Hello,

We make pool toys and want to add a radio-controlled manta ray for children of six and up. It should swim at the surface, turn on the spot and look alive from the poolside: brown above, cream below, red eyes that light up, and a tail that moves in the water. How it swims is up to you.

We plan 50,000 a year for several years. We have our own toolroom, paint shop and assembly line, so tooling is acceptable, but slow bench work is not. It sells as a cheap family toy, and cost matters a great deal.

In the water it may be up to 400 mm long and weigh up to 300 g. Our carton is 300 x 200 x 90 mm inside. Parts may be packed loose if a parent can fit them with one screwdriver.

Please use our existing cell: 3.7 V, 700 mAh, 9 x 20 x 42 mm, with a keyed two-pin plug at 2.0 mm pitch. It charges outside the toy on our USB charger. Its compartment must need a tool to open, and no fastener may get lost at the poolside. We want 20 minutes of play, about 0.4 m/s, and 30 m of range with our 2.4 GHz transmitter.

It lives in chlorinated water and will be pushed 1 m under. It must come up the right way, drain, and float with the power off. Children will lift it by a wing or the tail; reckon on 500 g with trapped water.

It must meet EN 71-1 and EN 62115. A 5 mm rod must not reach any driven moving part. The drive must stop when the toy leaves the water or loses the radio signal.

Regards,
Product manager, water toys

## Design

**What the pool asks for**

Three things shape the ray: water gets everywhere, the cell is small, and children handle it. Twenty minutes from 700 mAh allows 0.7 / 0.33 = 2.1 A on average. A metre of water is 10 kPa. Lifting means 5 N at a wing tip or along the tail.

**Propellers under rigid wings**

Flapping wings would look right. But a child who holds a wing with 10 N, 80 mm from its root, puts 0.8 N m back into the drive, over 200 times the stall torque of a motor that suits this cell, and the gears between them would have to bear it. One propeller with a rudder still needs a second actuator and can't turn the toy on the spot. So I use two propellers 104 mm apart, one under each wing. Running one ahead and one astern turns the ray on the spot.

**A hull that floods, a box that stays dry**

A watertight hull would need a seal along roughly 600 mm of cambered seam. I let the shells flood through gills and belly slits, and keep the electronics in a box of 74 x 43 mm. Each of its two gaskets is only 215 mm long and lies flat.

The box has a deck across its middle. The receiver is above it, under a lid that stays shut; the cell is below it, under a cover that opens for each charge. A wet cell bay therefore doesn't wet the board. Both gaskets are 2 mm silicone cord squeezed by 0.5 mm. At 0.4 N/mm that is 86 N, or 21 N for each of the cover's four M2 screws. These run in brass inserts, because they are used at every charge, and hang captive in the cover's ears.

**Floating the right way up**

ABS is nearly as dense as water, so the dry room and two foam floats carry the metal. The floats lie high and a 16 g steel block lies low in the cover, 20 x 15.9 x 6.35 mm. I estimate a waterline 43 mm above the keel with 9 % of buoyancy in reserve. A slot in the dorsal fin lets air back into the hump after a ducking.

**Thrust from a 3.7 V can motor**

The motor is a flat 030 can, 15,600 rpm free and 3.3 mN m stalled. At 9,000 rpm it gives 3.3 x (1 - 9,000/15,600) = 1.4 mN m and draws about 0.8 A. Two draw 1.6 A, so the cell lasts 0.7 / 1.6 = 0.44 h, or 26 minutes. A reducer would turn a larger propeller more efficiently, but it deepens the pods and adds gears, and the play time is already there.

Each motor drives an 18 mm, three-bladed PP propeller directly. With about 240 mm2 of outlet and a jet of 1.2 m/s, thrust at rest is 1,000 x 0.00024 x 1.2² = 0.35 N a side; I count on 0.3 N. I estimate 0.45 m/s.

The motor sits in a sealed ABS capsule. Its 1.5 mm shaft leaves through a silicone cup seal behind a pocket of grease. Only the seal's two thin lips press, since drag comes straight off a small torque; I expect about 0.2 mN m. The motor's own bushes carry the shaft. The propeller is pressed on with 0.07 mm of interference, and that one bore is held to a closer tolerance than the rest of the moulding.

**Keeping fingers out and water moving**

The belly arches over each drive as a tunnel, and a guard closes it from below. Guard and tunnel form a 21 mm throat round the blades, more than 1 mm clear, so little water runs back past them. The bottom intakes are 2.4 mm wide and the outlets 4 mm. The long side slot reaches about 4.2 mm seen from the side. Vanes above the outlet bars leave at most about 4.7 mm.

**A tail that the water swings**

A driven tail needs another motor and seal. Instead, one tail of soft brown TPE turns freely on a 2 mm stainless pin, 25 degrees each way, and bends behind it. Its end face and that of its ABS plug are the stops. The ray is 351 mm long, too long for the carton, so the tail plugs into the body and one screw holds it.

A chain of hinged ABS links would swing well, but a child may grip the tip and hold the ray out level. That puts 5 N at about 220 mm, or 1.1 N m, on the last hinge. A tongue slim enough for it has a section modulus of about 4.0 mm3 and would see 275 MPa. ABS yields near 40.

Soft TPE gives way instead. At 30 Shore A its modulus is about 1.1 MPa. Near the root the tail is 13.8 mm wide and 13 mm high, with a second moment of about 1,600 mm4, so 5 N turns it down within about √(1.1 x 1,600 / 5) = 19 mm. The thinner rest turns sooner, and the ray hangs below the hand. The tail then carries only a pull: 5 N on the 28 mm2 beside the pin hole is 0.18 MPa, and such TPE bears several.

**Moulds for 50,000 a year**

That volume repays steel moulds, so shells, box, guards and tail plug are injection-moulded ABS. The shells are 1.8 mm thick and part along the wings' edge, which hides the line. Cream pieces keep the plastic's colour; back and tail plug are sprayed brown, and the tail is moulded in brown TPE. Most screws are 2 mm tapping screws in cored bosses. Gaskets and shaft seals are pressed silicone with their parting lines off the sealing bands. Floats and cell pad are die-cut foam.

**Radio, stop circuit and leads**

Water blocks 2.4 GHz, so the aerial must reach above it. A bent quarter-wave wire stands in a hollow mast of the lid, with its top run 48 mm above the keel. Two stainless contacts in the belly sense water. The controller stops the motors when they are dry, when the signal is lost or when a propeller is fouled. Both motors stalled draw 3.4 A, or 3.9 A on a full cell; the battery plug takes 5 A.

No wire enters the dry box. Solid pins pass the lid through epoxy into five keyed sockets: two for motors, two for lamps, one for the contacts. The box can thus be tested with air before any lead is fitted.

**Building and opening it**

Drives, dry box and tail are built as units. Contacts, drives, box and floats go into the belly and the five leads are plugged in. The back goes on with five screws from below. Propellers follow, then the guards, whose outer screws run on into the back. Last come tail, cell and cover. A propeller is changed with only its guard off. A worn drive is changed whole, which means opening the shells to reach its plug.

**Check against the brief**

- Length up to 400 mm: met, 351 mm.
- Carton, 300 x 200 x 90 mm: met. The body is 254 x 166 x 58 mm and the tail comes off with one screw; 198 mm long, it lies on top.
- Mass up to 300 g: met by estimate, 245 g.
- Play for 20 minutes: met on paper, 26 minutes; to be tested with an aged cell.
- Speed of 0.4 m/s and turning on the spot: to be tested.
- Range of 30 m: to be tested. The aerial's top run is at most 5 mm above still water, so waves will cost range. If it falls short, mast and hump must rise.
- Ducking to 1 m, draining and floating: to be tested. The centre of buoyancy is only about 2 mm above the centre of mass, so the ray rights itself slowly. The reserve is 0.09 x 245 = 22 g, and a flooded cell bay could use it up. If either shows, more foam must go under the hump.
- Lifting by a wing: met on paper for a grip 37 mm or more from the tip, but not yet nearer to it. The back's skin alone, bent as a flat plate 37 mm from the tip, where the wing is 40 mm long, sees 5 N x 37 mm / 21.6 mm3 = 9 MPa. With the ray held out level by those 37 mm, it sees 5 N x 90 mm, or 21 MPa, against 40 at yield. Held 17 mm from the tip, where the wing is 20 mm long, the same skin would see 5 N x 110 mm / 10.8 mm3 = 51 MPa, which is too much. The belly's solid tip shares that load, so this grip is to be tested with 500 g; if it fails, the back's skin must be thicker there.
- Lifting by the tail: met on paper. The soft tail folds until the ray hangs below the hand, and then sees 0.18 MPa. A lift of 500 g is to be tested, also with the hand close to the hinge and the ray upside down, when the fork's thin lower lug takes the load; its stress must be worked out first. What the tail does to the trim is to be tested too.
- 5 mm rod: the openings are drawn narrower, but the margin is small at the vanes and at the side slot, which lies on a slope; to be tested with the probe.
- Cell compartment: met as to the tool, four cross-recess screws. Their 2 mm thread can't drop through the ears' 1.7 mm holes, but might be screwed back out; to be tested over many charges.
- Your cell: it fits, 20 x 42 mm in a fence of 21.2 x 44 mm. Please confirm that its plug suits the socket, and that plug and protection board bear 3.9 A.
- Stops when dry or out of range: provided for; to be tested.
- EN 71-1 and EN 62115: to be tested.
- Chlorinated water: shaft seals, potting, paint, screws, brass inserts and the soft tail to be tested over a season.
- Colours and lit eyes: met. Moving tail: how far the water swings it is to be tested.
- No slow bench work: open. Eleven epoxy pourings and four hand-soldered motor joints must be timed, and cut down if they hold up the line.
- Cost: not costed. The number of moulds and the potting steps are what I would look at first.

design.py (build123d, millimetres) builds the pieces and their assembly, and ends with product, the parts list, where each made piece names the folder of its shop programs. Its other words: bodies: what moves as one, the first standing still; joins: how the copies of a body hold; joints: a tree, each at 0 in the pose drawn; holds_by: the pair that keeps a setting, or hand, or load; stops: copies that meet at the end of a range; cables: drawn only; order: each copy with the way it comes from, and how far; show: about six seconds of the product at work; yearly: how many are made in a year; spec: the ratings, loads, sizes and flows of such a product; drives: what moves each axis; balances: it walks, flies, swims or balances; tolerances: datums, sizes and fits that matter, by piece. Part 1 of 2:

FILE: design.py
"""Radio-controlled manta ray: two shells that flood, a dry box, two sealed propeller drives and a loose tail."""

import functools
import math
from bisect import bisect

from build123d import *


# ---- Shells. X runs from the nose to the tail.
WALL = 1.8
DRAFT = 1
HALF_SPAN = 127
SEAM_Z = 27.5  # the seam's level under the hump
# y, leading edge x and z, trailing edge x and z, length of the rounding in front and behind, thickness above the seam at mid chord
WING = [(0, 0, 26.5, 162, 28, 19, 8, 6), (9, 0, 26.5, 160.5, 28, 19, 7.5, 6), (16, 2, 26.5, 157, 28, 18, 6, 6),
        (25, 9.5, 27, 149, 27.5, 13, 4.5, 6), (34, 19.5, 28, 140.5, 26, 7.5, 3.5, 6.5), (45, 30.5, 30.5, 131.5, 24.5, 4, 3.5, 7.5),
        (60, 42, 36.5, 120.5, 23, 3, 3.5, 8.5), (70, 49.5, 43.5, 114.5, 22.5, 3, 3, 8), (80, 57, 49, 109, 23, 3, 3, 7),
        (90, 64.5, 52.5, 104.5, 24.5, 3, 3, 6), (100, 71.5, 53.5, 100.5, 27.5, 3, 3, 5.5), (110, 77.5, 50.5, 97.5, 31.5, 3, 3, 5),
        (120, 83.5, 44, 95.5, 35, 3, 3, 4.5), (128, 87.5, 37, 94.5, 36, 2.5, 2.5, 3)]
BACK = [(0, 42, 24), (15, 45.5, 24.5), (35, 49.5, 25), (55, 52.5, 25.5), (80, 52, 26), (105, 49, 24), (125, 47, 19), (145, 45, 16), (165, 41, 15)]  # x, crest z, half width of the hump
BELLY = [(0, 19.5, 24), (20, 16, 25), (45, 15, 27), (80, 14.5, 27), (110, 15, 26), (135, 19.5, 21), (165, 22, 15)]  # x, keel z, half width of the bulge
EDGE_FRONT, EDGE_REAR, EDGE_UNDER = 6, 3, 2.5  # the wing's edges above the seam, and its underside below it
TIP_ROUND = 6
CLEFT = (3.5, 3.2, 9)  # between the lobes of the nose: depth, half width, length
BROW = (33, 24, 3.5, 13, 7.5)  # the swelling round each eye: x, y, height, half length, half width
FIN = (137, 10.5, 10, 4.5, 5)  # the dorsal fin's cone: x, height, run in front and behind, half width
BLADE_FIN = [(136, 49), (138, 52.5), (140, 53), (143, 51.8), (146, 51.5), (148, 52), (150, 50.3), (152, 47.3), (154, 46.4), (156, 45), (158, 42.3), (159, 39.8)]  # the stepped blade behind it: x, z
BLADE_FIN_T = 3.8
RIM_DRAFT = 0.06
SKIRT = 3  # a skin runs this far past the seam before it is trimmed
STATIONS = [0, 1.3, 2.8, 4.5, 6.5, 8.7, *(11 + 2.5 * k for k in range(12)), 41.5, 45, *range(49, 114, 4), 116.5, 119.5, 122, 124, 125.5, 126.5, HALF_SPAN]
LOBE = (155, 14, 28, 9, 7.8)  # pelvic lobe: x and y of its fullest place, length in front and behind, radius
STUB = (151, 165.5, 7.2, 12.8, 5.5)  # tail stub: from x, to x, half width, height above and below the seam
STUB_Z = WING[0][4]
GILLS = [((120.5, 19), (128, 31)), ((115, 26.5), (122.5, 39)), ((110, 32), (116.5, 45))]  # inner and outer end
BELLY_SLITS = [((43, 31), (48, 44)), ((50, 26), (52, 33)), ((113, 31), (117, 43)), ((121, 25), (125, 41)), ((128, 18), (132, 33))]
SLIT_W, SLIT_END, SLIT_BOW = 2.4, 1.2, 0.7
SPAR, SPAR_H = (73.5, 36, 82), 2.2  # a rib under each wing's root: x, from y, to y
BELLY_RIBS = [(57, 108, 32, 27), (122, 145, 5, 25)]  # from x, to x, y, top z; the rear pair carries a float
VENT, VENT_D = (85, 41), 2.6
FIN_VENT = (140, 4, 1.8)  # behind the fin's cone, so that the hump drains after a ducking: x, length, width
EYE_AT, EYE_Z = (29.5, 23.5), 44.5
EYE_TURN, EYE_TILT = 22, 32  # the lens lies along the slope of the brow
EYE_L, EYE_W, EYE_BULGE = 11.4, 7.6, 1.6  # seen from above
EYE_SEAT_Z, EYE_FLANGE = 37, 1.1
LAMP_WELL, LAMP_WELL_L = 4.8, 6.2  # the lamp's legs and their joints are potted in here
LED_D, LED_L, LED_RIM, LED_LEGS, LED_PITCH = 3, 5.2, 3.8, 4, 2.5

# ---- Screws
SCREW_D, SCREW_HEAD = 2, 3.8
SCREW_L, LONG_SCREW_L = 6, 10
PILOT, CLEAR = 1.6, 2.4
PLAY = 0.3  # across a moulded piece in its seat
BOSS, WELL, SLEEVE, EAR = 4.2, 4.4, 6.8, 5.4
COVER_SCREW_HEAD, INSERT_D, INSERT_L, INSERT_BOSS, COVER_EAR = 4, 3, 4, 6, 7  # the cover comes off at every charge: M2 screws in brass inserts
CAPTIVE_L, CAPTIVE_THREAD, CAPTIVE_WAIST, CAPTIVE_HOLE = 8, 3, 1.4, 1.7  # these are screwed once through a tight hole in the ear, and then hang in it by their waist
FLOOR = 1.2  # under a screw's head, and behind a blind hole
BOSS_IN = 0.8  # the back's bosses stand this deep in the belly's sleeves
SHELL_SCREWS = [(15, 0, 34), (107, 38, 24), (107, -38, 24), (82, 79, 28.2), (82, -79, 28.2)]  # x, y, z of the head's seat
TAIL_SCREW = (160, 0, STUB_Z - FLOOR)  # closes the stub, and goes through the tail plug's tang
WING_PEGS = [(46, 52, 1), (90, 116, -0.6)]  # tight pegs hold the seam shut ahead of the screws and at the tips: x, y, the socket's mouth above the seam
WING_PEG_D, WING_PEG_IN, WING_PEG_PRESS = 1.8, 2.6, 0.06
CONTACT_AT, CONTACT_Z = (26, 7.5), 21  # water contacts: the head's seat lies in a potted well, and the tip is wet
CONTACT_D, CONTACT_L, CONTACT_HEAD, CONTACT_HEAD_T = 2, 6, 3.4, 1
CONTACT_WELL, CONTACT_WELL_L, CONTACT_TIP = 4.2, 4.5, 1  # the tip stands so far out from the floor of its recess
CONTACT_PRESS = 0.02  # the knurl stands 0.1 proud of this and is drawn plain

# ---- Dry box
BOX_X, BOX_L, BOX_W, BOX_R, BOX_WALL = 75, 74, 43, 8, 1.8
BOX_Z0, DECK_Z, BOX_Z1 = 18.5, 26, 32  # lower rim, top of the deck between bay and board room, upper rim
GASKET_D, SQUEEZE = 2, 0.5  # soft silicone, 30 Shore A: it pushes back with 0.4 N a millimetre
TONGUE, GROOVE_PLAY, LIP = 1, 0.4, 1  # the box's rims stand in grooves of lid and cover
GROOVE = TONGUE + GASKET_D - SQUEEZE
RIM = GROOVE_PLAY + LIP
NIB_D, NIB_H, NIB_GAP = 1.2, 1.3, 1.75  # pairs of nibs pinch the gasket, so that it stays in its groove
NIB_X, NIB_Y = (-27, 0, 27), (-11, 11)  # along the flanks and the ends, from the box's middle
EAR_T, COVER_EAR_T = 1.7, GROOVE + BOX_WALL
LID_Z, COVER_Z = BOX_Z1 - TONGUE, BOX_Z0 + TONGUE
LID_TOP = LID_Z + GROOVE + BOX_WALL
EAR_OUT = 4.2
EAR_X, EAR_Y = BOX_L / 2 + EAR_OUT, BOX_W / 2 + EAR_OUT
LID_SCREWS = [(BOX_X - EAR_X, 7), (BOX_X + EAR_X, 7), *((x, y) for x in (52, 96) for y in (-EAR_Y, EAR_Y))]
COVER_SCREWS = [(BOX_X - EAR_X, 0), (67, -EAR_Y), (67, EAR_Y), (BOX_X + EAR_X, 0)]
BOX_SCREWS = [(33, -9.5), (82, -EAR_Y - 0.6), (82, EAR_Y + 0.6)]
KEEL = [(16.5, 39.5, 110.5, 19.7), (12, 50, 110, 17.9), (7.5, 62.5, 109, 15.5), (3.3, 73, 107.5, 13), (0, 81, 105.5, 10)]  # the cover's bulge: z, from x, to x, half width
CELL_L, CELL_W, CELL_T, CELL_TAPE = 42, 20, 9, 6  # pouch cell 902040, 2 longer for its protection board
CELL_X, CELL_Z = 63, DECK_Z - BOX_WALL - CELL_T
FENCE, FENCE_GAP = (CELL_L + 2, CELL_W + 1.2, 3), 14  # inside, for the largest such pack; the leads leave by the gap
PAD, PAD_R, PAD_SQUEEZE = (20, 15, 3), 2, 0.9
BALLAST, BALLAST_NOTCH = (20, 15.875, 6.35), 2.5  # it lies this deep in the cover's ribs
BALLAST_X, BALLAST_Z = 93, CELL_Z - PAD[2] + PAD_SQUEEZE - BALLAST[2]
FLOAT, REAR_FLOAT = [(30, 16), (41, 22), (78, 22), (97, 18.5)], [(120, 24), (149, 12)]  # x, half width; with them the ray floats at z 43, with 9 % in reserve
FLOAT_T, REAR_FLOAT_T, FLOAT_R, REAR_FLOAT_Z = 8, 10, 4, BELLY_RIBS[1][3]
FLOAT_WINDOW, WINDOW_R = [(45.9, 12.1), (60.4, 12.1)], 2  # it grips the lid's front sockets and mast, and the back keeps it down
RIB, ROOT_R = 1.1, 0.7
BOARD_L, BOARD_W, BOARD_R, BOARD_T, BOARD_Z = 58, 35, 3, 1, 28
BOARD_SCREWS = [(58, 14.2), (92, -14.2)]
BOARD_RESTS = [(x, -y) for x, y in BOARD_SCREWS]
SOCKET_X, SOCKET, SOCKET_PITCH, SOCKET_TAIL = 55, (4.5, 5.9, 6), 2, 3.4  # two-pin 2.0 mm battery socket, with its pins on the body's middle
SOCKET_Z = BOARD_Z - FLOOR - 0.2  # its base is bedded in epoxy in a closed pocket of the deck, which only its two solid pins pass
PLUG, PLUG_IN = (3.2, 4.7, 7), 4.8
WIRE_D, WIRE_HOLE, CELL_WIRE_D, BEND = 0.8, 1, 1.2, 3
# No wire enters the box. Pin headers on the board reach up through the lid into potted sockets, and each lead ends in a soft, keyed plug.
HEADER_PITCH, HEADER_PIN, HEADER_TAIL, HEADER_POST, HEADER_HOLE = 2.54, 0.64, 2.3, 9, 1  # 1 x 2 pin header with long posts
SHROUD, SHROUD_KEY, SHROUD_POT = (4, 6.6, 6), 0.8, 1.2  # a socket's room, round at one end and with corners of this radius at the other; the potting's depth
SHROUD_PITCH, FRONT_SOCKETS_X, REAR_SOCKETS_X = SHROUD[1] + RIB, 49, 101
LEAD_SOCKETS = {"left lamp": (FRONT_SOCKETS_X, -SHROUD_PITCH), "contacts": (FRONT_SOCKETS_X, 0), "right lamp": (FRONT_SOCKETS_X, SHROUD_PITCH),
                "left motor": (REAR_SOCKETS_X, -SHROUD_PITCH / 2), "right motor": (REAR_SOCKETS_X, SHROUD_PITCH / 2)}
PLUG_HEAD, PLUG_RIB = 2.2, 0.35  # a lead plug's grip, and how far its two sealing ribs stand proud of the socket's wall
MAST, MAST_WALL = (55.3, 59.3, 6.6, 50), 1.2  # the aerial stands dry in a hollow mast of the lid: its room from x, to x, half width; top z
AERIAL_AT, AERIAL_D, AERIAL_BEND, AERIAL_TOP, AERIAL_RUN, AERIAL_TAIL = (57.3, -5.4), 0.8, 2, 48, 11, 1  # a quarter wave, bent over at its top

# ---- Drives. A drive's origin is the middle of its motor's front face, and its shaft points along its own -x: aft, as fitted.
DRIVE_X, DRIVE_Y, DRIVE_Z = 83.5, 52, 19.2
MOTOR_D, MOTOR_FLATS, MOTOR_L, MOTOR_CAP = 15.5, 12, 18.6, 3  # flat can 030
MOTOR_BOSS, MOTOR_BOSS_H, MOTOR_TAB, MOTOR_TAB_Y = 5, 1.2, 2, 4
SHAFT_D, SHAFT_L = 1.5, 10.8
CAPSULE_L, CAPSULE_WALL, CAPSULE_PLAY = 21.8, 1.35, 0.15
CAPSULE_TOP = MOTOR_FLATS / 2 + CAPSULE_PLAY + CAPSULE_WALL
LEAD_X, LEAD_POT_W, LEAD_POT_H = 19.3, 2.4, 3  # the motor's leads leave through a potted well on top, which stops the plug's way through the belly
NOSE_D, NOSE_L = 7.4, 4.4
GLAND_D, GLAND_L = 4.9, 2.1  # the shaft seal fills two thirds of it
MOTOR_BOSS_PLAY = 0.05  # across: the motor's boss centres the shaft in the seal
SEAL_L, SEAL_WEB, SEAL_LIP = 2, 0.65, 0.5  # a cup of 40 Shore A that opens toward the water: only its two thin lips press
SEAL_LIP_X, SEAL_BAND_X = 0.25, 0.55  # from the open side: the end of the inner lip, and of both sealing bands
SEAL_ON_SHAFT, SEAL_IN_GLAND = 0.4, 0.5  # the lips' interference, across; the drag is about 0.2 mN m
CAP_T, CAP_WALL, GREASE_D, GREASE_L = 1.6, 1.2, 3.8, 0.6  # the cap holds a pocket of grease against the seal
CAPSULE_EAR_X, CAPSULE_EAR_Y, CAPSULE_EAR_T = 12, 12.8, 1.6
PROP_D, PROP_PITCH, PROP_BLADES = 18, 11, 3
HUB_D, HUB_L, HUB_FOOT, HUB_GRIP = 4, 5.8, 2.1, 4.4  # the foot lies under the blades' middle
HUB_PRESS, HUB_TIGHT = 0.07, 2.2  # only so much of the bore is tight on the plain shaft: about 40 N on and off, and 30 mN m
HUB_BAND = (-0.035, 0.03)  # under and over: this fit alone drives the propeller, so its bore comes off a ground core pin and is gauged
PROP_OUT = SHAFT_L - HUB_GRIP + HUB_FOOT
PROP_ROOM = PROP_D + 3
BLADE_ROOT, BLADE_TIP = 1.3, 0.85  # thickness along the axis
BLADE = [(1.6, -30), (3.8, -36), (6.2, -28), (8.2, -8), (9, 14), (7.9, 28), (5.7, 35), (3.6, 37), (1.6, 30)]  # outline: radius, angle
# Over each drive the belly arches up as a closed tunnel: wide at the motor, a throat round the blades, then a ramp that runs out aft
TUNNEL = [(59.6, 11, 0), (68, 11.2, 0), (76, 11.8, 0), (83, 12.2, 0), (88, 11.2, 0), (92, 10.5, 0.1), (97, 10.5, 0.9), (103, 10.5, 2.2), (109, 10.5, 3.9), (116, 10.5, 6.3), (124, 10.5, 9.3)]  # x, half width, fall of the crown
TUNNEL_WALL, VANE_X = 1.1, (101.5, 105)  # vanes above the guard's bars keep fingers out
GUARD_WALL = 1.5
GUARD = [(44, 54, 104, 20.2), (36, 54.5, 103.6, 19.9), (29, 55, 103.2, 19.5), (23, 55.6, 102.6, 18.9), (18, 56.3, 102, 17.9), (13.5, 57.3, 100.8, 15.7),
         (10, 58.8, 98.5, 12.4), (7.8, 61, 94.5, 8.4), (6.8, 64, 89, 4.5)]  # z, from x, to x, half width
GUARD_SCREW_X = 78.5
GUARD_SCREWS = [(-14.5, 20), (14.5, 23.3)]  # y outward from the drive's axis, z of the belly's pad
WING_BOSS_Z = 27.5  # the outer guard screw goes on into the back
INTAKE = [(50, 12.2), (59.2, 12.2), (64.5, 16.2), (70.5, 19.2), (72, 21.5), (70, 22.8), (62.5, 19.9), (57.8, 16), (50, 16)]  # the long slot, from the side
THIN_INTAKE = [(62.2, 11), (65.6, 13.2), (68.2, 15.2), (67.8, 16.2), (65, 14.4), (61.8, 12)]  # the thin slot under it
INTAKE_FROM, THIN_INTAKE_FROM = -0.5, 9.5
INTAKE_ARCS, INTAKE_X, INTAKE_W = (3.4, 7.7, 12), 73.5, 2.4
INTAKE_SLOTS, INTAKE_SLOT_L = (78, 82.3, 86.6), 16
GUARD_KEEL, GUARD_KEEL_W = (55, 89, 10.9), 2.4  # a strip with a rib on it ties the bars: from x, to x, top z
OUTLETS, OUTLET_W, OUTLET_PITCH, OUTLET_X, OUTLET_Z = 4, 4, 5.3, 93.6, 19.6

# ---- Tail. It is one moulding of soft TPE, 30 Shore A, which folds when the ray is lifted by it. Its origin is its hinge, at the level of its underside.
TAIL_X, TAIL_Z = 170, 26.5
TAIL = [(-3, 7.3, 14.2), (12, 6.9, 13), (30, 5.2, 10.4), (55, 4, 8), (85, 3.4, 6.8), (115, 3.1, 6.2), (134, 3.1, 6), (141, 3.7, 6), (148, 5.6, 6.2),
        (154, 7.6, 6.4), (160, 8.5, 6.4), (166, 8.2, 6.2), (172, 6.6, 5.6), (177, 4.2, 4.6), (180, 1.9, 3.4), (181, 0.8, 2.6)]  # x, half width, height
THORNS = [(12.2, 23.5, 10.6, 15.8, 3.2, 1.5), (37, 47, 8, 13, 3, 1.5), (61.5, 70, 6.7, 11, 2.8, 1.5), (86.5, 94, 5.9, 9.8, 2.6, 1.5),
          (106, 113, 5.5, 9, 2.4, 1.5), (143, 158, 5.4, 14.5, 4.5, 1.4)]  # front, rear, foot z, top z, thickness, bow
TAIL_POSE, SWING = -14, 25  # it swings so far each way
CHINE = 1.8  # the tail's widest line, and the underside of its tongue
FRONT_RELIEF = 5
# The hinge: the tail's tongue turns on a steel pin that is pressed from below through the fork of the tail plug
KNUCKLE, KNUCKLE_PLAY, LUG_PLAY = 2.7, 0.25, 0.15
KNUCKLE_ROOM = 2 * (KNUCKLE + KNUCKLE_PLAY)
PIN_D, PIN_L, PIN_IN, PIN_PLAY = 2, 12, 1.3, 0.2  # it ends so deep in the upper lug
PIN_PRESS = 0.04  # its grooves stand 0.07 proud of this and are drawn plain
CEMENT = 0.12  # room across a cemented cap
# The tail plug's spigot stands in the stub: a collar fills the mouth, and a tang reaches past the screw into a notched rib
COLLAR, TANG, SPIGOT_PLAY = (162.6, 4.9, 10.4), (153.4, 3.8, 4.4), 0.1  # from x, half width, height above the seam
TANG_RIB = (154.9, 6.5)  # x, half width
GATE_RELIEF = 0.45  # the plug's shoulder clears the cut gates of back and belly on its right flank
SPIGOT_CORES = [(154.8, 157.4, 2.2, 2, 2.9), (163.9, 165.4, 3, 1.1, 8.8)]  # from below: from x, to x, half width at mouth and end, depth
GABLE = [(1, 0), (0.99, 0.12), (0.93, 0.24), (0.55, 0.8), (0.42, 1), (0, 1)]  # half sections, as shares of width and height
SOLE = [(1, 0), (0.99, 0.35), (0.93, 0.8), (0.75, 1), (0.4, 1), (0, 1)]

SIDES = (-1, 1)
LOW = (Align.CENTER, Align.CENTER, Align.MIN)
HIGH = (Align.CENTER, Align.CENTER, Align.MAX)


# ---- The skin
def spline(rows, column, mirrored=False):
    """A natural cubic through one column of a table, as a function of its first column."""
    points = [(row[0], row[column]) for row in rows]
    at, value = zip(*([(-a, v) for a, v in points[:0:-1]] if mirrored else []), *points)
    step, bend = [b - a for a, b in zip(at, at[1:])], [0.0] * len(at)
    for _ in range(40):
        for i in range(1, len(at) - 1):
            turn = (value[i + 1] - value[i]) / step[i] - (value[i] - value[i - 1]) / step[i - 1]
            bend[i] = (6 * turn - step[i - 1] * bend[i - 1] - step[i] * bend[i + 1]) / (2 * (step[i - 1] + step[i]))

    @functools.cache
    def curve(s):
        i = min(max(bisect(at, s) - 1, 0), len(step) - 1)
        t = (s - at[i]) / step[i]
        c = min(max(t, 0), 1)
        return value[i] + t * (value[i + 1] - value[i]) + step[i] ** 2 / 6 * (((1 - c) ** 3 - 1 + c) * bend[i] + (c**3 - c) * bend[i + 1])

    return curve


lead_x, lead_z, trail_x, trail_z, lead_round, trail_round, wing_thickness = (spline(WING, column, True) for column in range(1, 8))
crest_z, hump_width, keel_z, bulge_width = spline(BACK, 1), spline(BACK, 2), spline(BELLY, 1), spline(BELLY, 2)


def bell(*s):
    return math.exp(-sum(v * v for v in s))


def steepness(height, x, y, step=1.5):
    """How much thicker a wall on that surface is along z than square to it."""
    return math.hypot(1, (height(x + step, y) - height(x - step, y)) / (2 * step), (height(x, y + step) - height(x, y - step)) / (2 * step))


def chord_share(x, y):
    """0 at the leading edge, 1 at the trailing edge; it starts level."""
    eased = lambda run: math.hypot(max(run, 0), 2) - 2
    return min(eased(x - lead_x(y)) / eased(trail_x(y) - lead_x(y)), 1)


def seam_z(x, y):
    """The cambered face on which back and belly meet."""
    t, sag = chord_share(x, y), 1 + 1.2 * bell((abs(y) / 95) ** 3)
    return trail_z(y) + (lead_z(y) - trail_z(y)) * (1 - t) ** (sag + 0.4)


def back_z(x, y):
    t, s = chord_share(x, y), abs(y) / hump_width(x)
    wing = EDGE_FRONT + (EDGE_REAR - EDGE_FRONT) * t + (wing_thickness(y) - (EDGE_FRONT + EDGE_REAR) / 2) * 4 * t * (1 - t)
    hump = (crest_z(x) - SEAM_Z - wing_thickness(0)) * (0.84 * math.exp(-0.7 * s ** (3.6 - x / 105)) + 0.16 * bell(s / 1.7))
    return seam_z(x, y) + wing + hump + BROW[2] * bell((x - BROW[0]) / BROW[3], (abs(y) - BROW[1]) / BROW[4])


def belly_z(x, y):
    plate = EDGE_UNDER * (1 + (steepness(seam_z, x, y, 3) - 1) * 0.7) * (1 - 0.5 * bell((HALF_SPAN - abs(y)) / 16))
    return seam_z(x, y) - plate - (SEAM_Z - EDGE_UNDER - keel_z(x)) * math.exp(-0.7 * (abs(y) / bulge_width(x)) ** 3)


def fin_z(x, y, inset):
    return (FIN[1] - 1.5 * inset) * bell((x - FIN[0]) / (FIN[2 if x < FIN[0] else 3] - 0.6 * inset), y / (FIN[4] - 0.6 * inset))


def bspline(poles):
    inner = range(1, len(poles) - 3)
    return Edge.make_bspline(poles, [0] * 4 + list(inner) + [len(poles) - 3] * 4, 3)


def closed(edge, z):
    """An upright section: the edge, and three lines that close it at level z."""
    a, b = edge @ 0, edge @ 1
    corners = [b, Vector(b.X, b.Y, z), Vector(a.X, a.Y, z), a]
    return Wire([edge, *(Edge.make_line(p, q) for p, q in zip(corners, corners[1:]))])


def skin_section(y, side, inset):
    """The section of the back (side 1) or the belly (side -1) at y, inset from the outside."""
    height = back_z if side > 0 else belly_z
    tip = math.sqrt(1 - (max(abs(y) - HALF_SPAN + TIP_ROUND, 0) / (TIP_ROUND + 0.6)) ** 2)
    narrowing = (1 - tip) * (trail_x(y) - lead_x(y)) / 2
    front, rear = (inset * math.hypot(1, edge(y + 0.5) - edge(y - 0.5)) for edge in (lead_x, trail_x))
    cleft = CLEFT[0] * bell(y / (CLEFT[1] + inset))
    a, b = lead_x(y) + narrowing + front, trail_x(y) - narrowing - rear
    round_a, round_b = (min(max(r - gone, 1.2), 0.4 * (b - a)) for r, gone in ((lead_round(y), front), (trail_round(y), rear)))
    turns = [math.radians(angle) for angle in (0, 14, 30, 46, 62, 77)]
    run = b - round_b - a - round_a
    spots = [(a + round_a * (1 - math.cos(t)), math.sin(t), 1) for t in turns]
    spots += [(a + round_a + run * (k / 48 - 0.09 * math.sin(2 * math.pi * k / 48)), 1, 0) for k in range(49)]
    spots += [(b - round_b * (1 - math.cos(t)), math.sin(t), -1) for t in turns[::-1]]
    poles = []
    for x, share, lean in spots:
        rise = side * (height(x, y) - seam_z(x, y)) - inset * steepness(height, x, y) + (side > 0) * fin_z(x, y, inset)
        rise = max(rise, 0.6 + (WALL - inset) * 0.5) * (0.4 + 0.6 * tip)
        shift = lean * RIM_DRAFT * rise * share * (1 - share**2) + cleft * bell((x - a) / CLEFT[2])
        poles.append((x + shift, y, seam_z(x, y) + side * rise * share))
    skirts = [(x + way * SKIRT * RIM_DRAFT, y, z - side * SKIRT) for (x, _, z), way in ((poles[0], -1), (poles[-1], 1))]
    return closed(bspline([skirts[0], *poles, skirts[1]]), SEAM_Z + 10 - side * (30 + inset))


@functools.cache
def skin(side, inset=0.0):
    """The wings and body as one loft from tip to tip; with an inset, the room in it, which ends short of the tips."""
    reach = HALF_SPAN if not inset else (114 if side > 0 else 98) + 4 * (inset < WALL)
    half = [y for y in STATIONS if y <= reach]
    return Solid.make_loft([skin_section(y, side, inset) for y in [-y for y in half[:0:-1]] + half])


@functools.cache
def under_seam():
    """All that lies below the seam."""
    half, sections = [*range(0, 125, 4), HALF_SPAN + 1], []
    for y in [-y for y in half[:0:-1]] + half:
        a, b = lead_x(y), trail_x(y)
        xs = [-25, a - 8, a - 2, *(a + (b - a) * (k / 20) ** 1.5 for k in range(21)), b + 2, b + 8, 195]
        sections.append(closed(bspline([(x, y, seam_z(x, y)) for x in xs]), -20))
    return Solid.make_loft(sections)


# ---- Features that several pieces share
def post(x, y, root, end, d, draft=DRAFT):
    """A boss or core pin along z, d across at its free end."""
    plane = Plane((x, y, root), x_dir=(1, 0, 0), z_dir=(0, 0, end - root))
    tall = abs(end - root)
    return Solid.make_cone(d / 2 + tall * math.tan(math.radians(draft)), d / 2, tall, plane) if draft else Solid.make_cylinder(d / 2, tall, plane)


def bore(x, y, z0, z1, d):
    return post(x, y, z0, z1, d, 0)


def bobbin(x, y, z0, level, z1, d):
    """A boss that stands out from both faces of a wall at that level."""
    return post(x, y, level, z0, d).fuse(post(x, y, level, z1, d))


def rib(x0, x1, y, root, top):
    more = abs(top - root) * math.tan(math.radians(0.6))
    ends = [Wire.make_rect(x1 - x0 + 2 * g, RIB + 2 * g, Plane(((x0 + x1) / 2, y, z))) for g, z in ((more, root), (0, top))]
    return Solid.make_loft(ends, ruled=True)


def cross_rib(x, half, root, top):
    return rib(-half, half, 0, root, top).rotate(Axis.Z, 90).translate((x, 0, 0))


def well(x, span, width, z):
    """The plan of a potting well, round a row of wires that lies across x."""
    with BuildSketch(Plane.XY.offset(z)) as plan:
        with Locations((x, 0)):
            SlotCenterToCenter(span, width, rotation=90)
    return plan.sketch


def pilot(x, y, mouth, end, d=PILOT, draft=0.6):
    """A blind hole with a lead-in at its mouth, d across at half its depth."""
    narrow = d - abs(end - mouth) * math.tan(math.radians(draft))
    return [post(x, y, mouth, end, narrow, draft), post(x, y, mouth, mouth + math.copysign(0.4, end - mouth), d - 0.2, 40)]


def level_ellipse(x0, x1, half, z):
    return Wire([Edge.make_ellipse((x1 - x0) / 2, half, Plane.XY.shift_origin((0, 0, 0)).offset(z))]).translate(((x0 + x1) / 2, 0, 0))


def spine(front, rear, foot, top, thick, bow):
    """A swept thorn on the middle plane: its front edge bows back, its rear edge stands nearly upright."""
    rings = []
    for f in (0, 0.25, 0.5, 0.7, 0.85, 0.95, 1):
        x0, x1 = front + (rear - front - 4.2) * f**bow + 1.2 * f**8, rear - RIM_DRAFT * (top - foot) * f - 0.8 * f**8
        rings.append(level_ellipse(x0, x1, max(thick / 2 * (1 - 0.35 * f) * math.sqrt(1 - 0.8 * f**6), 0.35), foot + (top - foot) * f))
    return Solid.make_loft(rings)


def arch(x, half, z, high, shape, lean=0.0):
    """An open half section across x, standing on (or hanging from) level z."""
    right = [(x - lean * abs(high) * h, half * w, z + high * h) for w, h in shape]
    return bspline(right + [(px, -py, pz) for px, py, pz in right[-2::-1]])


def shut(edge):
    return Wire([edge, Edge.make_line(edge @ 1, edge @ 0)])


def ring(z, x0, x1, half, full=3.2):
    """A level, rounded oblong."""
    power = lambda v: math.copysign(abs(v) ** (2 / full), v)
    fine = [Vector((x0 + x1) / 2 + (x1 - x0) / 2 * power(math.cos(t)), half * power(math.sin(t)), z) for t in (k * math.pi / 200 for k in range(400))]
    picks = [(quarter * 100 + k) % 400 for quarter in range(4) for k in (0, 8, 26, 50, 74, 92)]
    return Wire([Edge.make_spline([fine[k] for k in picks], periodic=True, parameters=list(range(len(picks) + 1)))])


def bowl(rows, inset=0.0, full=3.2):
    """A loft through level rings (z, from x, to x, half width) that fall to a flat bottom; with an inset, the room in it."""
    rings = []
    for k, (z, x0, x1, half) in enumerate(rows):
        above, below = rows[max(k - 1, 0)], rows[min(k + 1, len(rows) - 1)]
        slopes = [math.atan2(abs(above[i] - below[i]), above[0] - below[0]) for i in (1, 2, 3)]
        lift = inset * (1 if k == len(rows) - 1 else math.sin(min(slopes))) if k else inset
        moves = [(inset - lift * math.sin(s)) / math.cos(s) if k else inset / math.cos(s) - lift * math.tan(s) for s in slopes]
        rings.append(ring(z + lift, x0 + moves[0], x1 - moves[1], half - moves[2], full))
    return Solid.make_loft(rings)


def slit(inner, outer, side):
    """A bowed gill slit, cut along z; it narrows toward both ends."""
    a, b = Vector(inner[0], side * inner[1], 5), Vector(outer[0], side * outer[1], 5)
    along = (b - a).normalized()
    across = Vector(along.Y, -along.X, 0) * side
    middle, end = (a + b) / 2 + across * SLIT_BOW, SLIT_END / 2
    edges = [Edge.make_three_point_arc(a + across * end * s, middle + across * SLIT_W / 2 * s, b + across * end * s) for s in SIDES]
    edges += [Edge.make_three_point_arc(p + across * end, p + along * end * s, p - across * end) for p, s in ((a, -1), (b, 1))]
    return Solid.extrude(Face(Wire(edges)), (0, 0, 55))


def egg(front, rear, radius):
    """Round about x, and fullest at x = 0."""
    arcs = [Edge.make_ellipse(front, radius, start_angle=90, end_angle=180), Edge.make_ellipse(rear, radius, start_angle=0, end_angle=90)]
    return Solid.revolve(Face(Wire([*arcs, Edge.make_line((-front, 0, 0), (rear, 0, 0))])), 360, Axis.X)


def blade_fin():
    """A thin blade with a rounded crest, lofted along x."""
    crest, x0, x1 = spline(BLADE_FIN, 1), BLADE_FIN[0][0], BLADE_FIN[-1][0]

    def section(x):
        half = BLADE_FIN_T / 2 * (1 - 0.3 * (x - x0) / (x1 - x0))
        flank = [(x, half + 0.6, 20), (x, half + 0.1, crest(x) - 7), (x, half, crest(x) - 3), (x, 0.6 * half, crest(x))]
        return shut(bspline([*flank, (x, 0, crest(x)), *[(x, -y, z) for _, y, z in flank[::-1]]]))

    return Solid.make_loft([section(x0 + k) for k in range(x1 - x0 + 1)])


def box_outline(grow, z):
    """The dry box's plan, grown all round, at level z."""
    with BuildSketch(Plane.XY.offset(z)) as plan:
        with Locations((BOX_X, 0)):
            RectangleRounded(BOX_L + 2 * grow, BOX_W + 2 * grow, BOX_R + grow)
    return plan.sketch


def ears(spots, width, z, grow):
    """Tabs that reach from the box's plan, grown by so much, out to each screw."""
    with BuildSketch(Plane.XY.offset(z)) as tabs:
        for x, y in spots:
            on_flank = abs(y) > BOX_W / 2
            with Locations(Location((x, y - math.copysign(3, y), 0), 90) if on_flank else Location((x - math.copysign(3, x - BOX_X), y, 0))):
                SlotCenterToCenter(6, width)
        with Locations((BOX_X, 0)):
            RectangleRounded(BOX_L + 2 * grow, BOX_W + 2 * grow, BOX_R + grow, mode=Mode.SUBTRACT)
    return tabs.sketch


def socket_place(lead):
    """On top of the lid. The keyed end, which has the plus pin, lies outward."""
    x, y = LEAD_SOCKETS[lead]
    return Location((x, y, LID_TOP), (0, 0, 180 * (y < 0)))


def lead_pins(lead):
    """x and y of a socket's plus pin and of its other pin."""
    return [tuple((socket_place(lead) * Pos(0, s * HEADER_PITCH / 2)).position)[:2] for s in SIDES[::-1]]


# ---- Back and belly
def tail_end(side, inset=0.0):
    """The two pelvic lobes and the tail stub, on that side of the seam."""
    x, y, front, rear, radius = LOBE
    lobes = [egg(front - 3 * inset, rear - inset, radius - inset).rotate(Axis.X, -90 * side).translate((x, s * y, STUB_Z - side * 1.2)) for s in SIDES]
    x0, x1, half, above, below = STUB
    high, shape = (above, GABLE) if side > 0 else (below, SOLE)
    foot = 1 + inset / 4
    ends = [shut(arch(at, half - 1.05 * inset + more, STUB_Z - side * foot, side * (high + foot - inset - more), shape, 0.02))
            for at, more in ((x0 + inset, 0.3), (x1 - 0.85 * inset, 0))]
    return [*lobes, Solid.make_loft(ends, ruled=True)]


def eye_place(side):
    return Location((EYE_AT[0], side * EYE_AT[1], EYE_SEAT_Z), (0, 0, 180 * (side > 0) + side * EYE_TURN))


def eye_prism(grow, z0, z1, taper=DRAFT):
    """The lens's plan, grown all round; it narrows from z0 to z1."""
    less = abs(z1 - z0) * math.tan(math.radians(taper))
    return Solid.make_loft([level_ellipse(-EYE_L / 2 - g, EYE_L / 2 + g, EYE_W / 2 + g, z) for g, z in ((grow, z0), (grow - less, z1))], ruled=True)


def wing_bosses():
    """x, y and z of the free end of each boss in the back that takes a guard's outer screw."""
    return [(GUARD_SCREW_X, s * (DRIVE_Y + GUARD_SCREWS[1][0]), WING_BOSS_Z) for s in SIDES]


def back_bosses():
    """The same for every screw boss in the back; the last stands on the tail plug's tang."""
    return [(x, y, z + FLOOR) for x, y, z in SHELL_SCREWS] + wing_bosses() + [(*TAIL_SCREW[:2], STUB_Z + TANG[2] + SPIGOT_PLAY)]


def wing_pegs():
    """x, y and z of the mouth of each peg's socket in the back; the first pair is in bosses, the second in the solid tips."""
    return [(x, s * y, round(seam_z(x, y) + lift, 1)) for x, y, lift in WING_PEGS for s in SIDES]


def collar(x0, x1, grow=0.0):
    """The gabled prism of the tail plug's collar, from just under the seam; grown, the stub's mouth."""
    _, half, high = COLLAR
    return Solid.make_loft([shut(arch(x, half + grow, STUB_Z - 1, high + 1 + grow, GABLE, lean)) for x, lean in ((x0, -0.02), (x1, 0))], ruled=True)


def stub_mouth():
    return collar(COLLAR[0], STUB[1] + 0.6, SPIGOT_PLAY)


def spar(x, y0, y1):
    """A rib that follows the inside of the back across y and runs out at both ends."""
    ys = [y0 + (y1 - y0) * k / 12 for k in range(13)]
    inside = [back_z(x, y) - WALL * steepness(back_z, x, y) for y in ys]
    root = bspline([(x - RIB / 2, y, z + 0.8) for y, z in zip(ys, inside)])
    crest = bspline([(x - RIB / 2, y, z + 0.4 - (SPAR_H + 0.4) * min(k / 2, (12 - k) / 2, 1)) for k, (y, z) in enumerate(zip(ys, inside))])
    return Solid.extrude(Face(Wire([root, crest, *(Edge.make_line(root @ end, crest @ end) for end in (0, 1))])), (RIB, 0, 0))


def roof_z(x, y):
    return STUB_Z + STUB[3] - 0.5 if x > STUB[0] else back_z(x, y) - (1 if x < WING[0][5] else 0)


@functools.cache
def make_back():
    with BuildPart() as back:
        add(skin(1))
        add(tail_end(1))
        add(blade_fin())
        add(under_seam(), mode=Mode.SUBTRACT)
        add(skin(1, WALL), mode=Mode.SUBTRACT)
        add(tail_end(1, WALL), mode=Mode.SUBTRACT)
        *bosses, tail_boss = sorted((post(x, y, roof_z(x, y) + 3, z, BOSS, 0.6) for x, y, z in back_bosses() + wing_pegs()[:2]), key=lambda boss: boss.center().X)
        collars = [eye_prism(1.5, 14, 0).moved(eye_place(s)) for s in SIDES]
        with BuildSketch(Plane.XY.offset(STUB_Z), mode=Mode.PRIVATE) as notch:
            with Locations((TANG_RIB[0], 0)):
                Rectangle(4 * RIB, 2 * (TANG[1] + SPIGOT_PLAY))
        bosses.append(cross_rib(*TANG_RIB, STUB_Z + STUB[3] + 1, STUB_Z + SPIGOT_PLAY) - extrude(notch.sketch, TANG[2] + SPIGOT_PLAY, taper=0.6, mode=Mode.PRIVATE))
        add([*skin(1, WALL / 2).intersect(Compound(bosses + collars)), *tail_boss.intersect(tail_end(1, WALL / 2)[-1])])
        add([spar(SPAR[0], s * SPAR[1], s * SPAR[2]) for s in SIDES])
        add([bore(x, y, z - 2, z + WING_PEG_IN + 0.3, WING_PEG_D - WING_PEG_PRESS) for x, y, z in wing_pegs()], mode=Mode.SUBTRACT)
        add([cut for x, y, z in back_bosses() for cut in pilot(x, y, z, roof_z(x, y) - 2)], mode=Mode.SUBTRACT)
        add([eye_prism(PLAY / 2, 0, 14).moved(eye_place(s)) for s in SIDES], mode=Mode.SUBTRACT)
        add([slit(*ends, s) for ends in GILLS for s in SIDES], mode=Mode.SUBTRACT)
        add([bore(VENT[0], s * VENT[1], 20, 50, VENT_D) for s in SIDES], mode=Mode.SUBTRACT)
        with BuildSketch(Plane.XY.offset(BLADE_FIN[0][1] + 7)):
            with Locations((FIN_VENT[0], 0)):
                SlotOverall(FIN_VENT[1], FIN_VENT[2])
        extrude(amount=-16, taper=0.5, mode=Mode.SUBTRACT)
        add(stub_mouth(), mode=Mode.SUBTRACT)
    return back.part


def belly_pads():
    """x, y, z of the pad and z of the top of each boss that a guard or a drive is screwed to."""
    inner = [(GUARD_SCREW_X, s * (DRIVE_Y + GUARD_SCREWS[0][0]), GUARD_SCREWS[0][1]) for s in SIDES]
    drives = [(DRIVE_X - CAPSULE_EAR_X, s * DRIVE_Y + t * CAPSULE_EAR_Y, DRIVE_Z + CAPSULE_EAR_T / 2) for s in SIDES for t in SIDES]
    return [(x, y, z, max(z + SCREW_L + 0.5, belly_z(x, y) + WALL / 2 + FLOOR)) for x, y, z in inner + drives]


@functools.cache
def tunnel(side, grow=0.0):
    """The room over a drive, grown all round. Its front wall leans aft."""
    sections = []
    for k, (x, half, fall) in enumerate(TUNNEL):
        plane = Plane((x - grow * (k == 0), side * DRIVE_Y, DRIVE_Z - fall), x_dir=(0, 1, 0), z_dir=(1, 0, -0.03 * (k == 0)))
        rim = Edge.make_ellipse(half + grow + 0.01, PROP_ROOM / 2 + grow, plane)
        sections.append(Wire([rim]))
    return Solid.make_loft(sections)


def vanes(side):
    """They hang from the ramp, in line with the guard's bars."""
    lines = [side * DRIVE_Y + (k - (OUTLETS - 2) / 2) * OUTLET_PITCH for k in range(OUTLETS - 1)]
    return [rib(*VANE_X, y, DRIVE_Z + PROP_ROOM / 2, belly_z(VANE_X[0], y) + 0.2) for y in lines]


def lead_way(side):
    """The hole in the tunnel's roof that a motor's plug goes through, and its lead well then fills."""
    plan = well(DRIVE_X - LEAD_X, 2 * MOTOR_TAB_Y, LEAD_POT_W + 2 * LIP + 2 * PLAY, DRIVE_Z + 3)
    return extrude(plan, PROP_ROOM / 2, mode=Mode.PRIVATE).translate((0, side * DRIVE_Y, 0))


def contact_spots():
    return [(CONTACT_AT[0], s * CONTACT_AT[1]) for s in SIDES]


def wing_peg(x, y, mouth):
    """Straight where it grips, with a pointed end."""
    top = mouth + WING_PEG_IN
    return bore(x, y, 10, top - 0.3, WING_PEG_D).fuse(post(x, y, top - 0.3, top, WING_PEG_D - 0.6, 45))


@functools.cache
def make_belly():
    tail_x, _, tail_seat = TAIL_SCREW
    with BuildPart() as belly:
        add(skin(-1))
        add(tail_end(-1))
        add(under_seam(), mode=Mode.INTERSECT)
        add(skin(-1, WALL), mode=Mode.SUBTRACT)
        add(tail_end(-1, WALL), mode=Mode.SUBTRACT)
        inside = [post(x, y, 10, z + FLOOR + BOSS_IN, SLEEVE, 0.6) for x, y, z in SHELL_SCREWS]
        inside += [post(x, y, 10, DECK_Z, BOSS, 0.6) for x, y in BOX_SCREWS]
        inside += [wing_peg(*peg) for peg in wing_pegs()[:2]]
        inside += [post(x, y, 10, CONTACT_Z + CONTACT_WELL_L, CONTACT_WELL + 2 * RIB, 0.6) for x, y in contact_spots()]
        inside += [rib(x0, x1, s * y, 10, top) for x0, x1, y, top in BELLY_RIBS for s in SIDES] + [cross_rib(*TANG_RIB, 10, STUB_Z)]
        add([*skin(-1, WALL / 2).intersect(Compound(inside)), *post(tail_x, 0, 10, STUB_Z, SLEEVE, 0.6).intersect(tail_end(-1, WALL / 2)[-1])])
        add([*skin(-1, WALL / 2).intersect(Compound([tunnel(s, TUNNEL_WALL) for s in SIDES]))])
        add([tunnel(s) for s in SIDES], mode=Mode.SUBTRACT)
        add([vane for s in SIDES for vane in tunnel(s, TUNNEL_WALL / 2).intersect(Compound(vanes(s)))])
        add([lead_way(s) for s in SIDES], mode=Mode.SUBTRACT)
        add([*skin(-1).translate((0, 0, 0.8)).intersect(Compound([wing_peg(*peg) for peg in wing_pegs()[2:]]))])
        pads = belly_pads() + [(x, y, GUARD_SCREWS[1][1], z) for x, y, z in wing_bosses()]
        add([bobbin(x, y, z0, belly_z(x, y) + WALL / 2, z1, BOSS + 0.3) for x, y, z0, z1 in pads])
        holes = [cut for x, y, z in SHELL_SCREWS for cut in (post(x, y, 10, z, WELL, 0.6), bore(x, y, z, z + 3, CLEAR), bore(x, y, z + FLOOR, z + 6, BOSS + 0.4))]
        holes += [post(tail_x, 0, 10, tail_seat, WELL, 0.6), bore(tail_x, 0, tail_seat, STUB_Z + 1, CLEAR)]
        holes += [cut for x, y in BOX_SCREWS for cut in pilot(x, y, DECK_Z, min(DECK_Z - SCREW_L + 0.9, belly_z(x, y) + WALL))]
        holes += [cut for x, y, z0, z1 in belly_pads() for cut in pilot(x, y, z0, z1 - FLOOR)]
        holes += [bore(x, y, 15, z + 1, CLEAR) for x, y, z in wing_bosses()]
        for x, y in contact_spots():
            holes += [post(x, y, CONTACT_Z + CONTACT_WELL_L, CONTACT_Z, CONTACT_WELL, 0.6), *pilot(x, y, CONTACT_Z, 10, CONTACT_D - CONTACT_PRESS, 0)]
            holes.append(bore(x, y, 10, CONTACT_Z - CONTACT_L + CONTACT_TIP, CONTACT_HEAD))
        add(holes, mode=Mode.SUBTRACT)
        with BuildSketch(Plane.XY.offset(5)):  # the battery cover's window
            add(box_outline(RIM + 0.35, 0))
            add(ears(COVER_SCREWS, COVER_EAR + 0.8, 0, 0))
        extrude(amount=35, mode=Mode.SUBTRACT)
        add([slit(*ends, s) for ends in BELLY_SLITS for s in SIDES], mode=Mode.SUBTRACT)
    return belly.part


def make_eye():
    rim = Location((0, 0, EYE_Z - EYE_SEAT_Z))
    lean = math.tan(math.radians(EYE_TILT))
    length, width = EYE_L / 2 - 0.12, EYE_W / 2 - 0.12

    def sloped(share, rise):
        plane = Plane((0, 0, rise), x_dir=(1, 0, 0), z_dir=(0, -lean, 1))
        return Wire([Edge.make_ellipse(length * share, width * share * math.hypot(1, lean), plane)]).moved(rim)

    with BuildPart() as eye:
        add(Solid.make_loft([level_ellipse(-EYE_L / 2, EYE_L / 2, EYE_W / 2, 0), sloped(1, 0)], ruled=True))
        add(Solid.make_loft([sloped(share, EYE_BULGE * (1 - share**2.4)) for share in (1, 0.9, 0.75, 0.55, 0.3, 0.08)]))
        with BuildSketch():  # flange
            Ellipse(EYE_L / 2 + 1.2, EYE_W / 2 + 1.2)
        extrude(amount=-EYE_FLANGE)
        add(post(0, 0, -EYE_FLANGE, -EYE_FLANGE - LAMP_WELL_L, LAMP_WELL + 2.4))
        add([post(0, 0, -EYE_FLANGE - LAMP_WELL_L, -EYE_FLANGE, LAMP_WELL), *pilot(0, 0, -EYE_FLANGE, LED_L - EYE_FLANGE + 0.8, LED_D + 0.2)], mode=Mode.SUBTRACT)
    return eye.part


def make_lamp_potting():
    with BuildPart() as potting:
        add(post(0, 0, 0.3 - EYE_FLANGE - LAMP_WELL_L, -EYE_FLANGE, LAMP_WELL - 0.04))
        add([bore(0, 0, -EYE_FLANGE - 1, 0, LED_RIM), *(bore(s * LED_PITCH / 2, 0, -10, -EYE_FLANGE - 1, WIRE_D) for s in SIDES)], mode=Mode.SUBTRACT)
    return potting.part


def make_led():
    with BuildPart() as led:
        Cylinder(LED_D / 2, LED_L, align=LOW)
        fillet(led.edges().group_by(Axis.Z)[-1], LED_D / 2 - 0.05)
        Cylinder(LED_RIM / 2, 1, align=LOW)
        with GridLocations(LED_PITCH, 0, 2, 1):
            Box(0.5, 0.5, LED_LEGS, align=HIGH)
    return led.part


def make_contact():
    with BuildPart() as contact:
        Cylinder(CONTACT_HEAD / 2, CONTACT_HEAD_T, align=HIGH)
        fillet(contact.edges().group_by(Axis.Z)[0], 0.5)
        Cylinder(CONTACT_D / 2, CONTACT_L, align=LOW)
        chamfer(contact.edges().group_by(Axis.Z)[-1], 0.3)
    return contact.part


def make_contact_potting():  # round the head and its soldered wire
    with BuildPart() as potting:
        add(post(0, 0, CONTACT_WELL_L - 0.3, 0, CONTACT_WELL - 0.04, 0.6))
        add([bore(0, 0, 0, CONTACT_HEAD_T, CONTACT_HEAD), bore(0, 0, 0, CONTACT_WELL_L, WIRE_D)], mode=Mode.SUBTRACT)
    return potting.part

# ---- Dry box
def make_box():
    ceiling = DECK_Z - BOX_WALL
    with BuildPart() as box:
        extrude(box_outline(0, DECK_Z), BOX_Z1 - DECK_Z, taper=0.6)
        extrude(box_outline(0, DECK_Z), BOX_Z0 - DECK_Z, taper=0.6)
        extrude(ears(BOX_SCREWS, EAR, DECK_Z, -0.7), BOX_WALL)
        extrude(ears(LID_SCREWS, 1.2, ceiling, -0.7), LID_Z - 0.3 - ceiling, taper=0.6)
        extrude(ears(COVER_SCREWS, 1.2, DECK_Z, -0.7), COVER_Z + 0.3 - DECK_Z, taper=0.6)
        add([post(x, y, ceiling, LID_Z, BOSS) for x, y in LID_SCREWS] + [post(x, y, DECK_Z, COVER_Z, INSERT_BOSS) for x, y in COVER_SCREWS])
        for floor, rim in ((DECK_Z, BOX_Z1 + 1), (ceiling, BOX_Z0 - 1)):  # board room and battery bay
            room = extrude(box_outline(-BOX_WALL, floor), rim - floor, taper=-0.6, mode=Mode.PRIVATE)
            add(room.fillet(ROOT_R, room.edges().filter_by_position(Axis.Z, floor - 0.01, floor + 0.01)), mode=Mode.SUBTRACT)
        add([post(x, y, DECK_Z, BOARD_Z, BOSS) for x, y in BOARD_SCREWS] + [post(x, y, DECK_Z, BOARD_Z, 2.5) for x, y in BOARD_RESTS])
        board_tip = BOARD_Z + BOARD_T - SCREW_L - 0.6
        add([post(x, y, ceiling, board_tip - FLOOR, BOSS) for x, y in BOARD_SCREWS])
        with BuildSketch(Plane.XY.offset(ceiling)):  # a fence round the cell, open toward its leads
            with Locations((CELL_X + CELL_L / 2, 0)):
                RectangleRounded(FENCE[0] + 2 * RIB, FENCE[1] + 2 * RIB, 1.5)
                RectangleRounded(FENCE[0], FENCE[1], 0.4, mode=Mode.SUBTRACT)
            with Locations((CELL_X, 0)):
                Rectangle(6, FENCE_GAP, mode=Mode.SUBTRACT)
        extrude(amount=-FENCE[2])
        with BuildSketch(Plane.XY.offset(DECK_Z)):  # the battery socket's pocket
            with Locations((SOCKET_X, 0)):
                RectangleRounded(SOCKET[0] + PLAY + 2 * FLOOR, SOCKET[1] + PLAY + 2 * FLOOR, FLOOR)
        extrude(amount=SOCKET_Z + FLOOR - DECK_Z, taper=DRAFT)
        with Locations((SOCKET_X, 0, SOCKET_Z + 0.05)):
            Box(SOCKET[0] + PLAY, SOCKET[1] + PLAY, SOCKET[2], align=HIGH, mode=Mode.SUBTRACT)
        holes = [cut for x, y in LID_SCREWS for cut in pilot(x, y, LID_Z, ceiling + FLOOR)]
        holes += [post(x, y, COVER_Z, DECK_Z - FLOOR, INSERT_D - 0.12, 0.6) for x, y in COVER_SCREWS]
        holes += [cut for x, y in BOARD_SCREWS for cut in pilot(x, y, BOARD_Z, board_tip)]
        add(holes + [bore(x, y, DECK_Z - 1, DECK_Z + 3, CLEAR) for x, y in BOX_SCREWS], mode=Mode.SUBTRACT)
        add([bore(SOCKET_X, s * SOCKET_PITCH / 2, SOCKET_Z, BOARD_Z, HEADER_HOLE) for s in SIDES], mode=Mode.SUBTRACT)
    return box.part


def nib_spots():
    """On both walls of a gasket's groove."""
    x, y, off = (BOX_L - BOX_WALL) / 2, (BOX_W - BOX_WALL) / 2, (NIB_GAP + NIB_D) / 2
    flanks = [(BOX_X + along, s * y + t * off) for along in NIB_X for s in SIDES for t in SIDES]
    return flanks + [(BOX_X + s * x + t * off, along) for along in NIB_Y for s in SIDES for t in SIDES]


def grooved_rim(z, way, screws, ear, ear_t):
    """The rim of lid or cover: its face at z, its plate toward way, a groove for the gasket and ears for the screws."""
    with BuildPart() as rim:
        extrude(box_outline(RIM, z), way * (GROOVE + BOX_WALL), taper=DRAFT)
        extrude(ears(screws, ear, z, RIM - 0.5), way * ear_t, taper=0.6)
        extrude(box_outline(GROOVE_PLAY, z), way * GROOVE, mode=Mode.SUBTRACT)
        extrude(box_outline(-BOX_WALL - GROOVE_PLAY, z), way * GROOVE)
        room = extrude(box_outline(-BOX_WALL - RIM, z), way * GROOVE, taper=DRAFT, mode=Mode.PRIVATE)
        add(room.fillet(ROOT_R, room.edges().group_by(Axis.Z)[-1]) if way > 0 else room, mode=Mode.SUBTRACT)
        add([bore(x, y, z + way * GROOVE, z + way * (GROOVE - NIB_H), NIB_D) for x, y in nib_spots()])
    return rim.part


def keyed_outline(grow, z):
    """The plan of a lead's socket, grown all round, at level z."""
    width, length = (size + 2 * grow for size in SHROUD[:2])
    with BuildSketch(Plane.XY.offset(z)) as plan:
        with Locations((0, (width - length) / 2)):
            Circle(width / 2)
            keyed = Rectangle(width, length - width / 2, align=(Align.CENTER, Align.MIN), mode=Mode.PRIVATE)
        add(keyed.face().fillet_2d(SHROUD_KEY + grow, keyed.vertices().group_by(Axis.Y)[-1]))
    return plan.sketch


def keyed_prism(*rows):
    """Through rows of (grow, z)."""
    return Solid.make_loft([keyed_outline(*row).wire() for row in rows], ruled=True)


def mast(grow=0.0):
    """The room in the lid's mast, grown all round."""
    x0, x1, half, top = MAST
    foot = LID_Z + GROOVE
    with BuildPart() as tower:
        with BuildSketch(Plane.XY.offset(foot)):
            with Locations(((x0 + x1) / 2, 0)):
                RectangleRounded(x1 - x0 + 2 * grow, 2 * (half + grow), 1 + grow)
        extrude(amount=top - MAST_WALL + grow - foot, taper=0.6)
        fillet(tower.edges().group_by(Axis.Z)[-1], 0.3 + grow)
    return tower.part


def make_lid():
    depth = SHROUD[2]
    with BuildPart() as lid:
        add(grooved_rim(LID_Z, 1, LID_SCREWS, EAR, EAR_T))
        add([bore(x, y, LID_Z, LID_TOP, CLEAR) for x, y in LID_SCREWS], mode=Mode.SUBTRACT)
        with BuildSketch(Plane.XY.offset(LID_TOP)):  # the sockets stand side by side in two blocks
            for x, count in ((FRONT_SOCKETS_X, 3), (REAR_SOCKETS_X, 2)):
                with Locations((x, 0)):
                    RectangleRounded(SHROUD[0] + 2 * RIB + 0.2, count * SHROUD_PITCH + RIB + 0.2, SHROUD_KEY + RIB)
        extrude(amount=depth, taper=0.6)
        room = keyed_prism((-0.05, 0), (0, depth - 0.5), (0.25, depth))
        add([room.moved(socket_place(lead)) for lead in LEAD_SOCKETS], mode=Mode.SUBTRACT)
        add([post(x, y, LID_Z + GROOVE, LID_TOP, HEADER_HOLE + 0.1, 12) for lead in LEAD_SOCKETS for x, y in lead_pins(lead)], mode=Mode.SUBTRACT)  # funnels find the pins
        add(mast(MAST_WALL))
        add(mast(), mode=Mode.SUBTRACT)
    return lid.part


def header_pins(z0, z1):
    return [Solid.make_box(HEADER_PIN, HEADER_PIN, z1 - z0, Plane((-HEADER_PIN / 2, (s * HEADER_PITCH - HEADER_PIN) / 2, z0))) for s in SIDES]


def make_header_bar():
    """The board's top is z = 0."""
    with BuildPart() as bar:
        Box(HEADER_PITCH, 2 * HEADER_PITCH, HEADER_PITCH, align=LOW)
        add(header_pins(0, HEADER_PITCH), mode=Mode.SUBTRACT)
    return bar.part


def make_header_pin():
    with BuildPart() as pin:
        with Locations((0, 0, -HEADER_TAIL)):
            Box(HEADER_PIN, HEADER_PIN, HEADER_TAIL + HEADER_PITCH + HEADER_POST, align=LOW)
        chamfer(pin.edges().filter_by(Plane.XY), 0.15)
    return pin.part


def make_socket_potting():
    with BuildPart() as potting:
        add(keyed_prism((-0.07, 0), (-0.06, SHROUD_POT)))
        add(header_pins(0, SHROUD_POT), mode=Mode.SUBTRACT)
    return potting.part


def make_lead_plug():
    """It is moulded on its two wires, which leave its head at the pins' pitch."""
    nose, depth, slack = SHROUD_POT + 0.2, SHROUD[2], -0.1
    ribs = [row for z in (nose + 1.3, nose + 3) for row in ((slack, z - 0.5), (PLUG_RIB, z), (slack, z + 0.5))]
    with BuildPart() as plug:
        add(keyed_prism((slack - 0.3, nose), (slack, nose + 0.4), *ribs, (slack, depth)))
        extrude(keyed_outline(0.35, depth), PLUG_HEAD)
        add(header_pins(nose, depth - 0.5), mode=Mode.SUBTRACT)
    return plug.part


def make_aerial():
    """The board's top is z = 0."""
    top = AERIAL_TOP - BOARD_Z - BOARD_T
    with BuildPart() as aerial:
        with BuildLine(Plane.YZ) as path:
            FilletPolyline((0, -BOARD_T - AERIAL_TAIL), (0, top), (AERIAL_RUN, top), radius=AERIAL_BEND)
        with BuildSketch(Plane.XY.offset(-BOARD_T - AERIAL_TAIL)):
            Circle(AERIAL_D / 2)
        sweep(path=path.wire())
    return aerial.part


def keel(inset=0.0):
    return bowl(KEEL, inset, 4.5)


def make_cover():
    with BuildPart() as cover:
        add(grooved_rim(COVER_Z, -1, COVER_SCREWS, COVER_EAR, COVER_EAR_T))
        for x, y in COVER_SCREWS:  # an undone screw's thread lies in the pocket, behind the tight hole
            add([bore(x, y, COVER_Z, COVER_Z - COVER_EAR_T + FLOOR, CLEAR), bore(x, y, COVER_Z, COVER_Z - COVER_EAR_T, CAPTIVE_HOLE)], mode=Mode.SUBTRACT)
        add(keel())
        add(keel(BOX_WALL).intersect(Solid.make_box(200, 60, COVER_Z - GROOVE + 0.01, Plane((0, -30, 0)))), mode=Mode.SUBTRACT)
        top = BALLAST_Z + BALLAST_NOTCH
        cradle = cross_rib(BALLAST_X, BOX_W / 2, 0, top).fuse(*[rib(BALLAST_X - BALLAST[0] / 2 - 3, BOX_X + BOX_L / 2, s * 5, 0, top) for s in SIDES])
        add(keel(BOX_WALL / 2).intersect(cradle))
        with Locations((BALLAST_X, 0, BALLAST_Z)):
            Box(BALLAST[0] + 2 * PLAY, BALLAST[1] + 2 * PLAY, BALLAST[2], align=LOW, mode=Mode.SUBTRACT)
    return cover.part


def make_gasket():
    """A round cord that follows the middle of the box's wall."""
    path = box_outline(-BOX_WALL / 2, GASKET_D / 2).wire()
    with BuildPart() as gasket:
        with BuildSketch(Plane(path @ 0, x_dir=(0, 0, 1), z_dir=path % 0)):
            Circle(GASKET_D / 2)
        sweep(path=path)
    return gasket.part


def make_block(size, radius=0.0):
    with BuildPart() as block:
        Box(*size, align=LOW)
        if radius:
            fillet(block.edges().filter_by(Axis.Z), radius)
    return block.part


def make_ballast():
    return make_block(BALLAST)


def make_pad():
    return make_block(PAD, PAD_R)


def mirrored_plan(rows):
    """The corners of a plan from its rows of (x, half width)."""
    return [(x, -half) for x, half in rows] + rows[::-1]


def foam_plan(rows, radius):
    with BuildSketch() as plan:
        Polygon(*mirrored_plan(rows), align=None)
        fillet(plan.vertices(), radius)
    return plan.sketch


def make_float():
    with BuildPart() as block:
        extrude(foam_plan(FLOAT, FLOAT_R), FLOAT_T)
        extrude(foam_plan(FLOAT_WINDOW, WINDOW_R), FLOAT_T, mode=Mode.SUBTRACT)
    return block.part


def make_rear_float():
    with BuildPart() as block:
        extrude(foam_plan(REAR_FLOAT, FLOAT_R), REAR_FLOAT_T)
    return block.part


def make_cell():
    with BuildPart() as cell:
        with Locations((CELL_TAPE, 0, 0)):
            Box(CELL_L - CELL_TAPE, CELL_W, CELL_T, align=(Align.MIN, Align.CENTER, Align.MIN))
        fillet(cell.edges().filter_by(Axis.X), 2.5)
        chamfer(cell.faces().sort_by(Axis.X)[-1].edges(), 0.4)
        with BuildSketch(Plane.YZ):  # the taped end, with the protection board
            with Locations((0, CELL_T / 2)):
                RectangleRounded(CELL_W - 1, CELL_T - 1, 2)
        extrude(amount=CELL_TAPE)
    return cell.part


def make_plug():
    with BuildPart() as plug:
        Box(*PLUG, align=HIGH)
        chamfer(plug.edges().group_by(Axis.Z)[-1], 0.3)
        with Locations((PLUG[0] / 2, 0, -0.5)):  # key
            Box(1.2, 1.2, PLUG[2] - 0.5, align=HIGH)
        with Locations((0, 0, -PLUG[2])):  # grip
            Box(SOCKET[0], SOCKET[1], 1.2, align=LOW)
        with GridLocations(0, SOCKET_PITCH, 1, 2):
            Box(HEADER_PIN, HEADER_PIN, 4, align=HIGH, mode=Mode.SUBTRACT)
    return plug.part
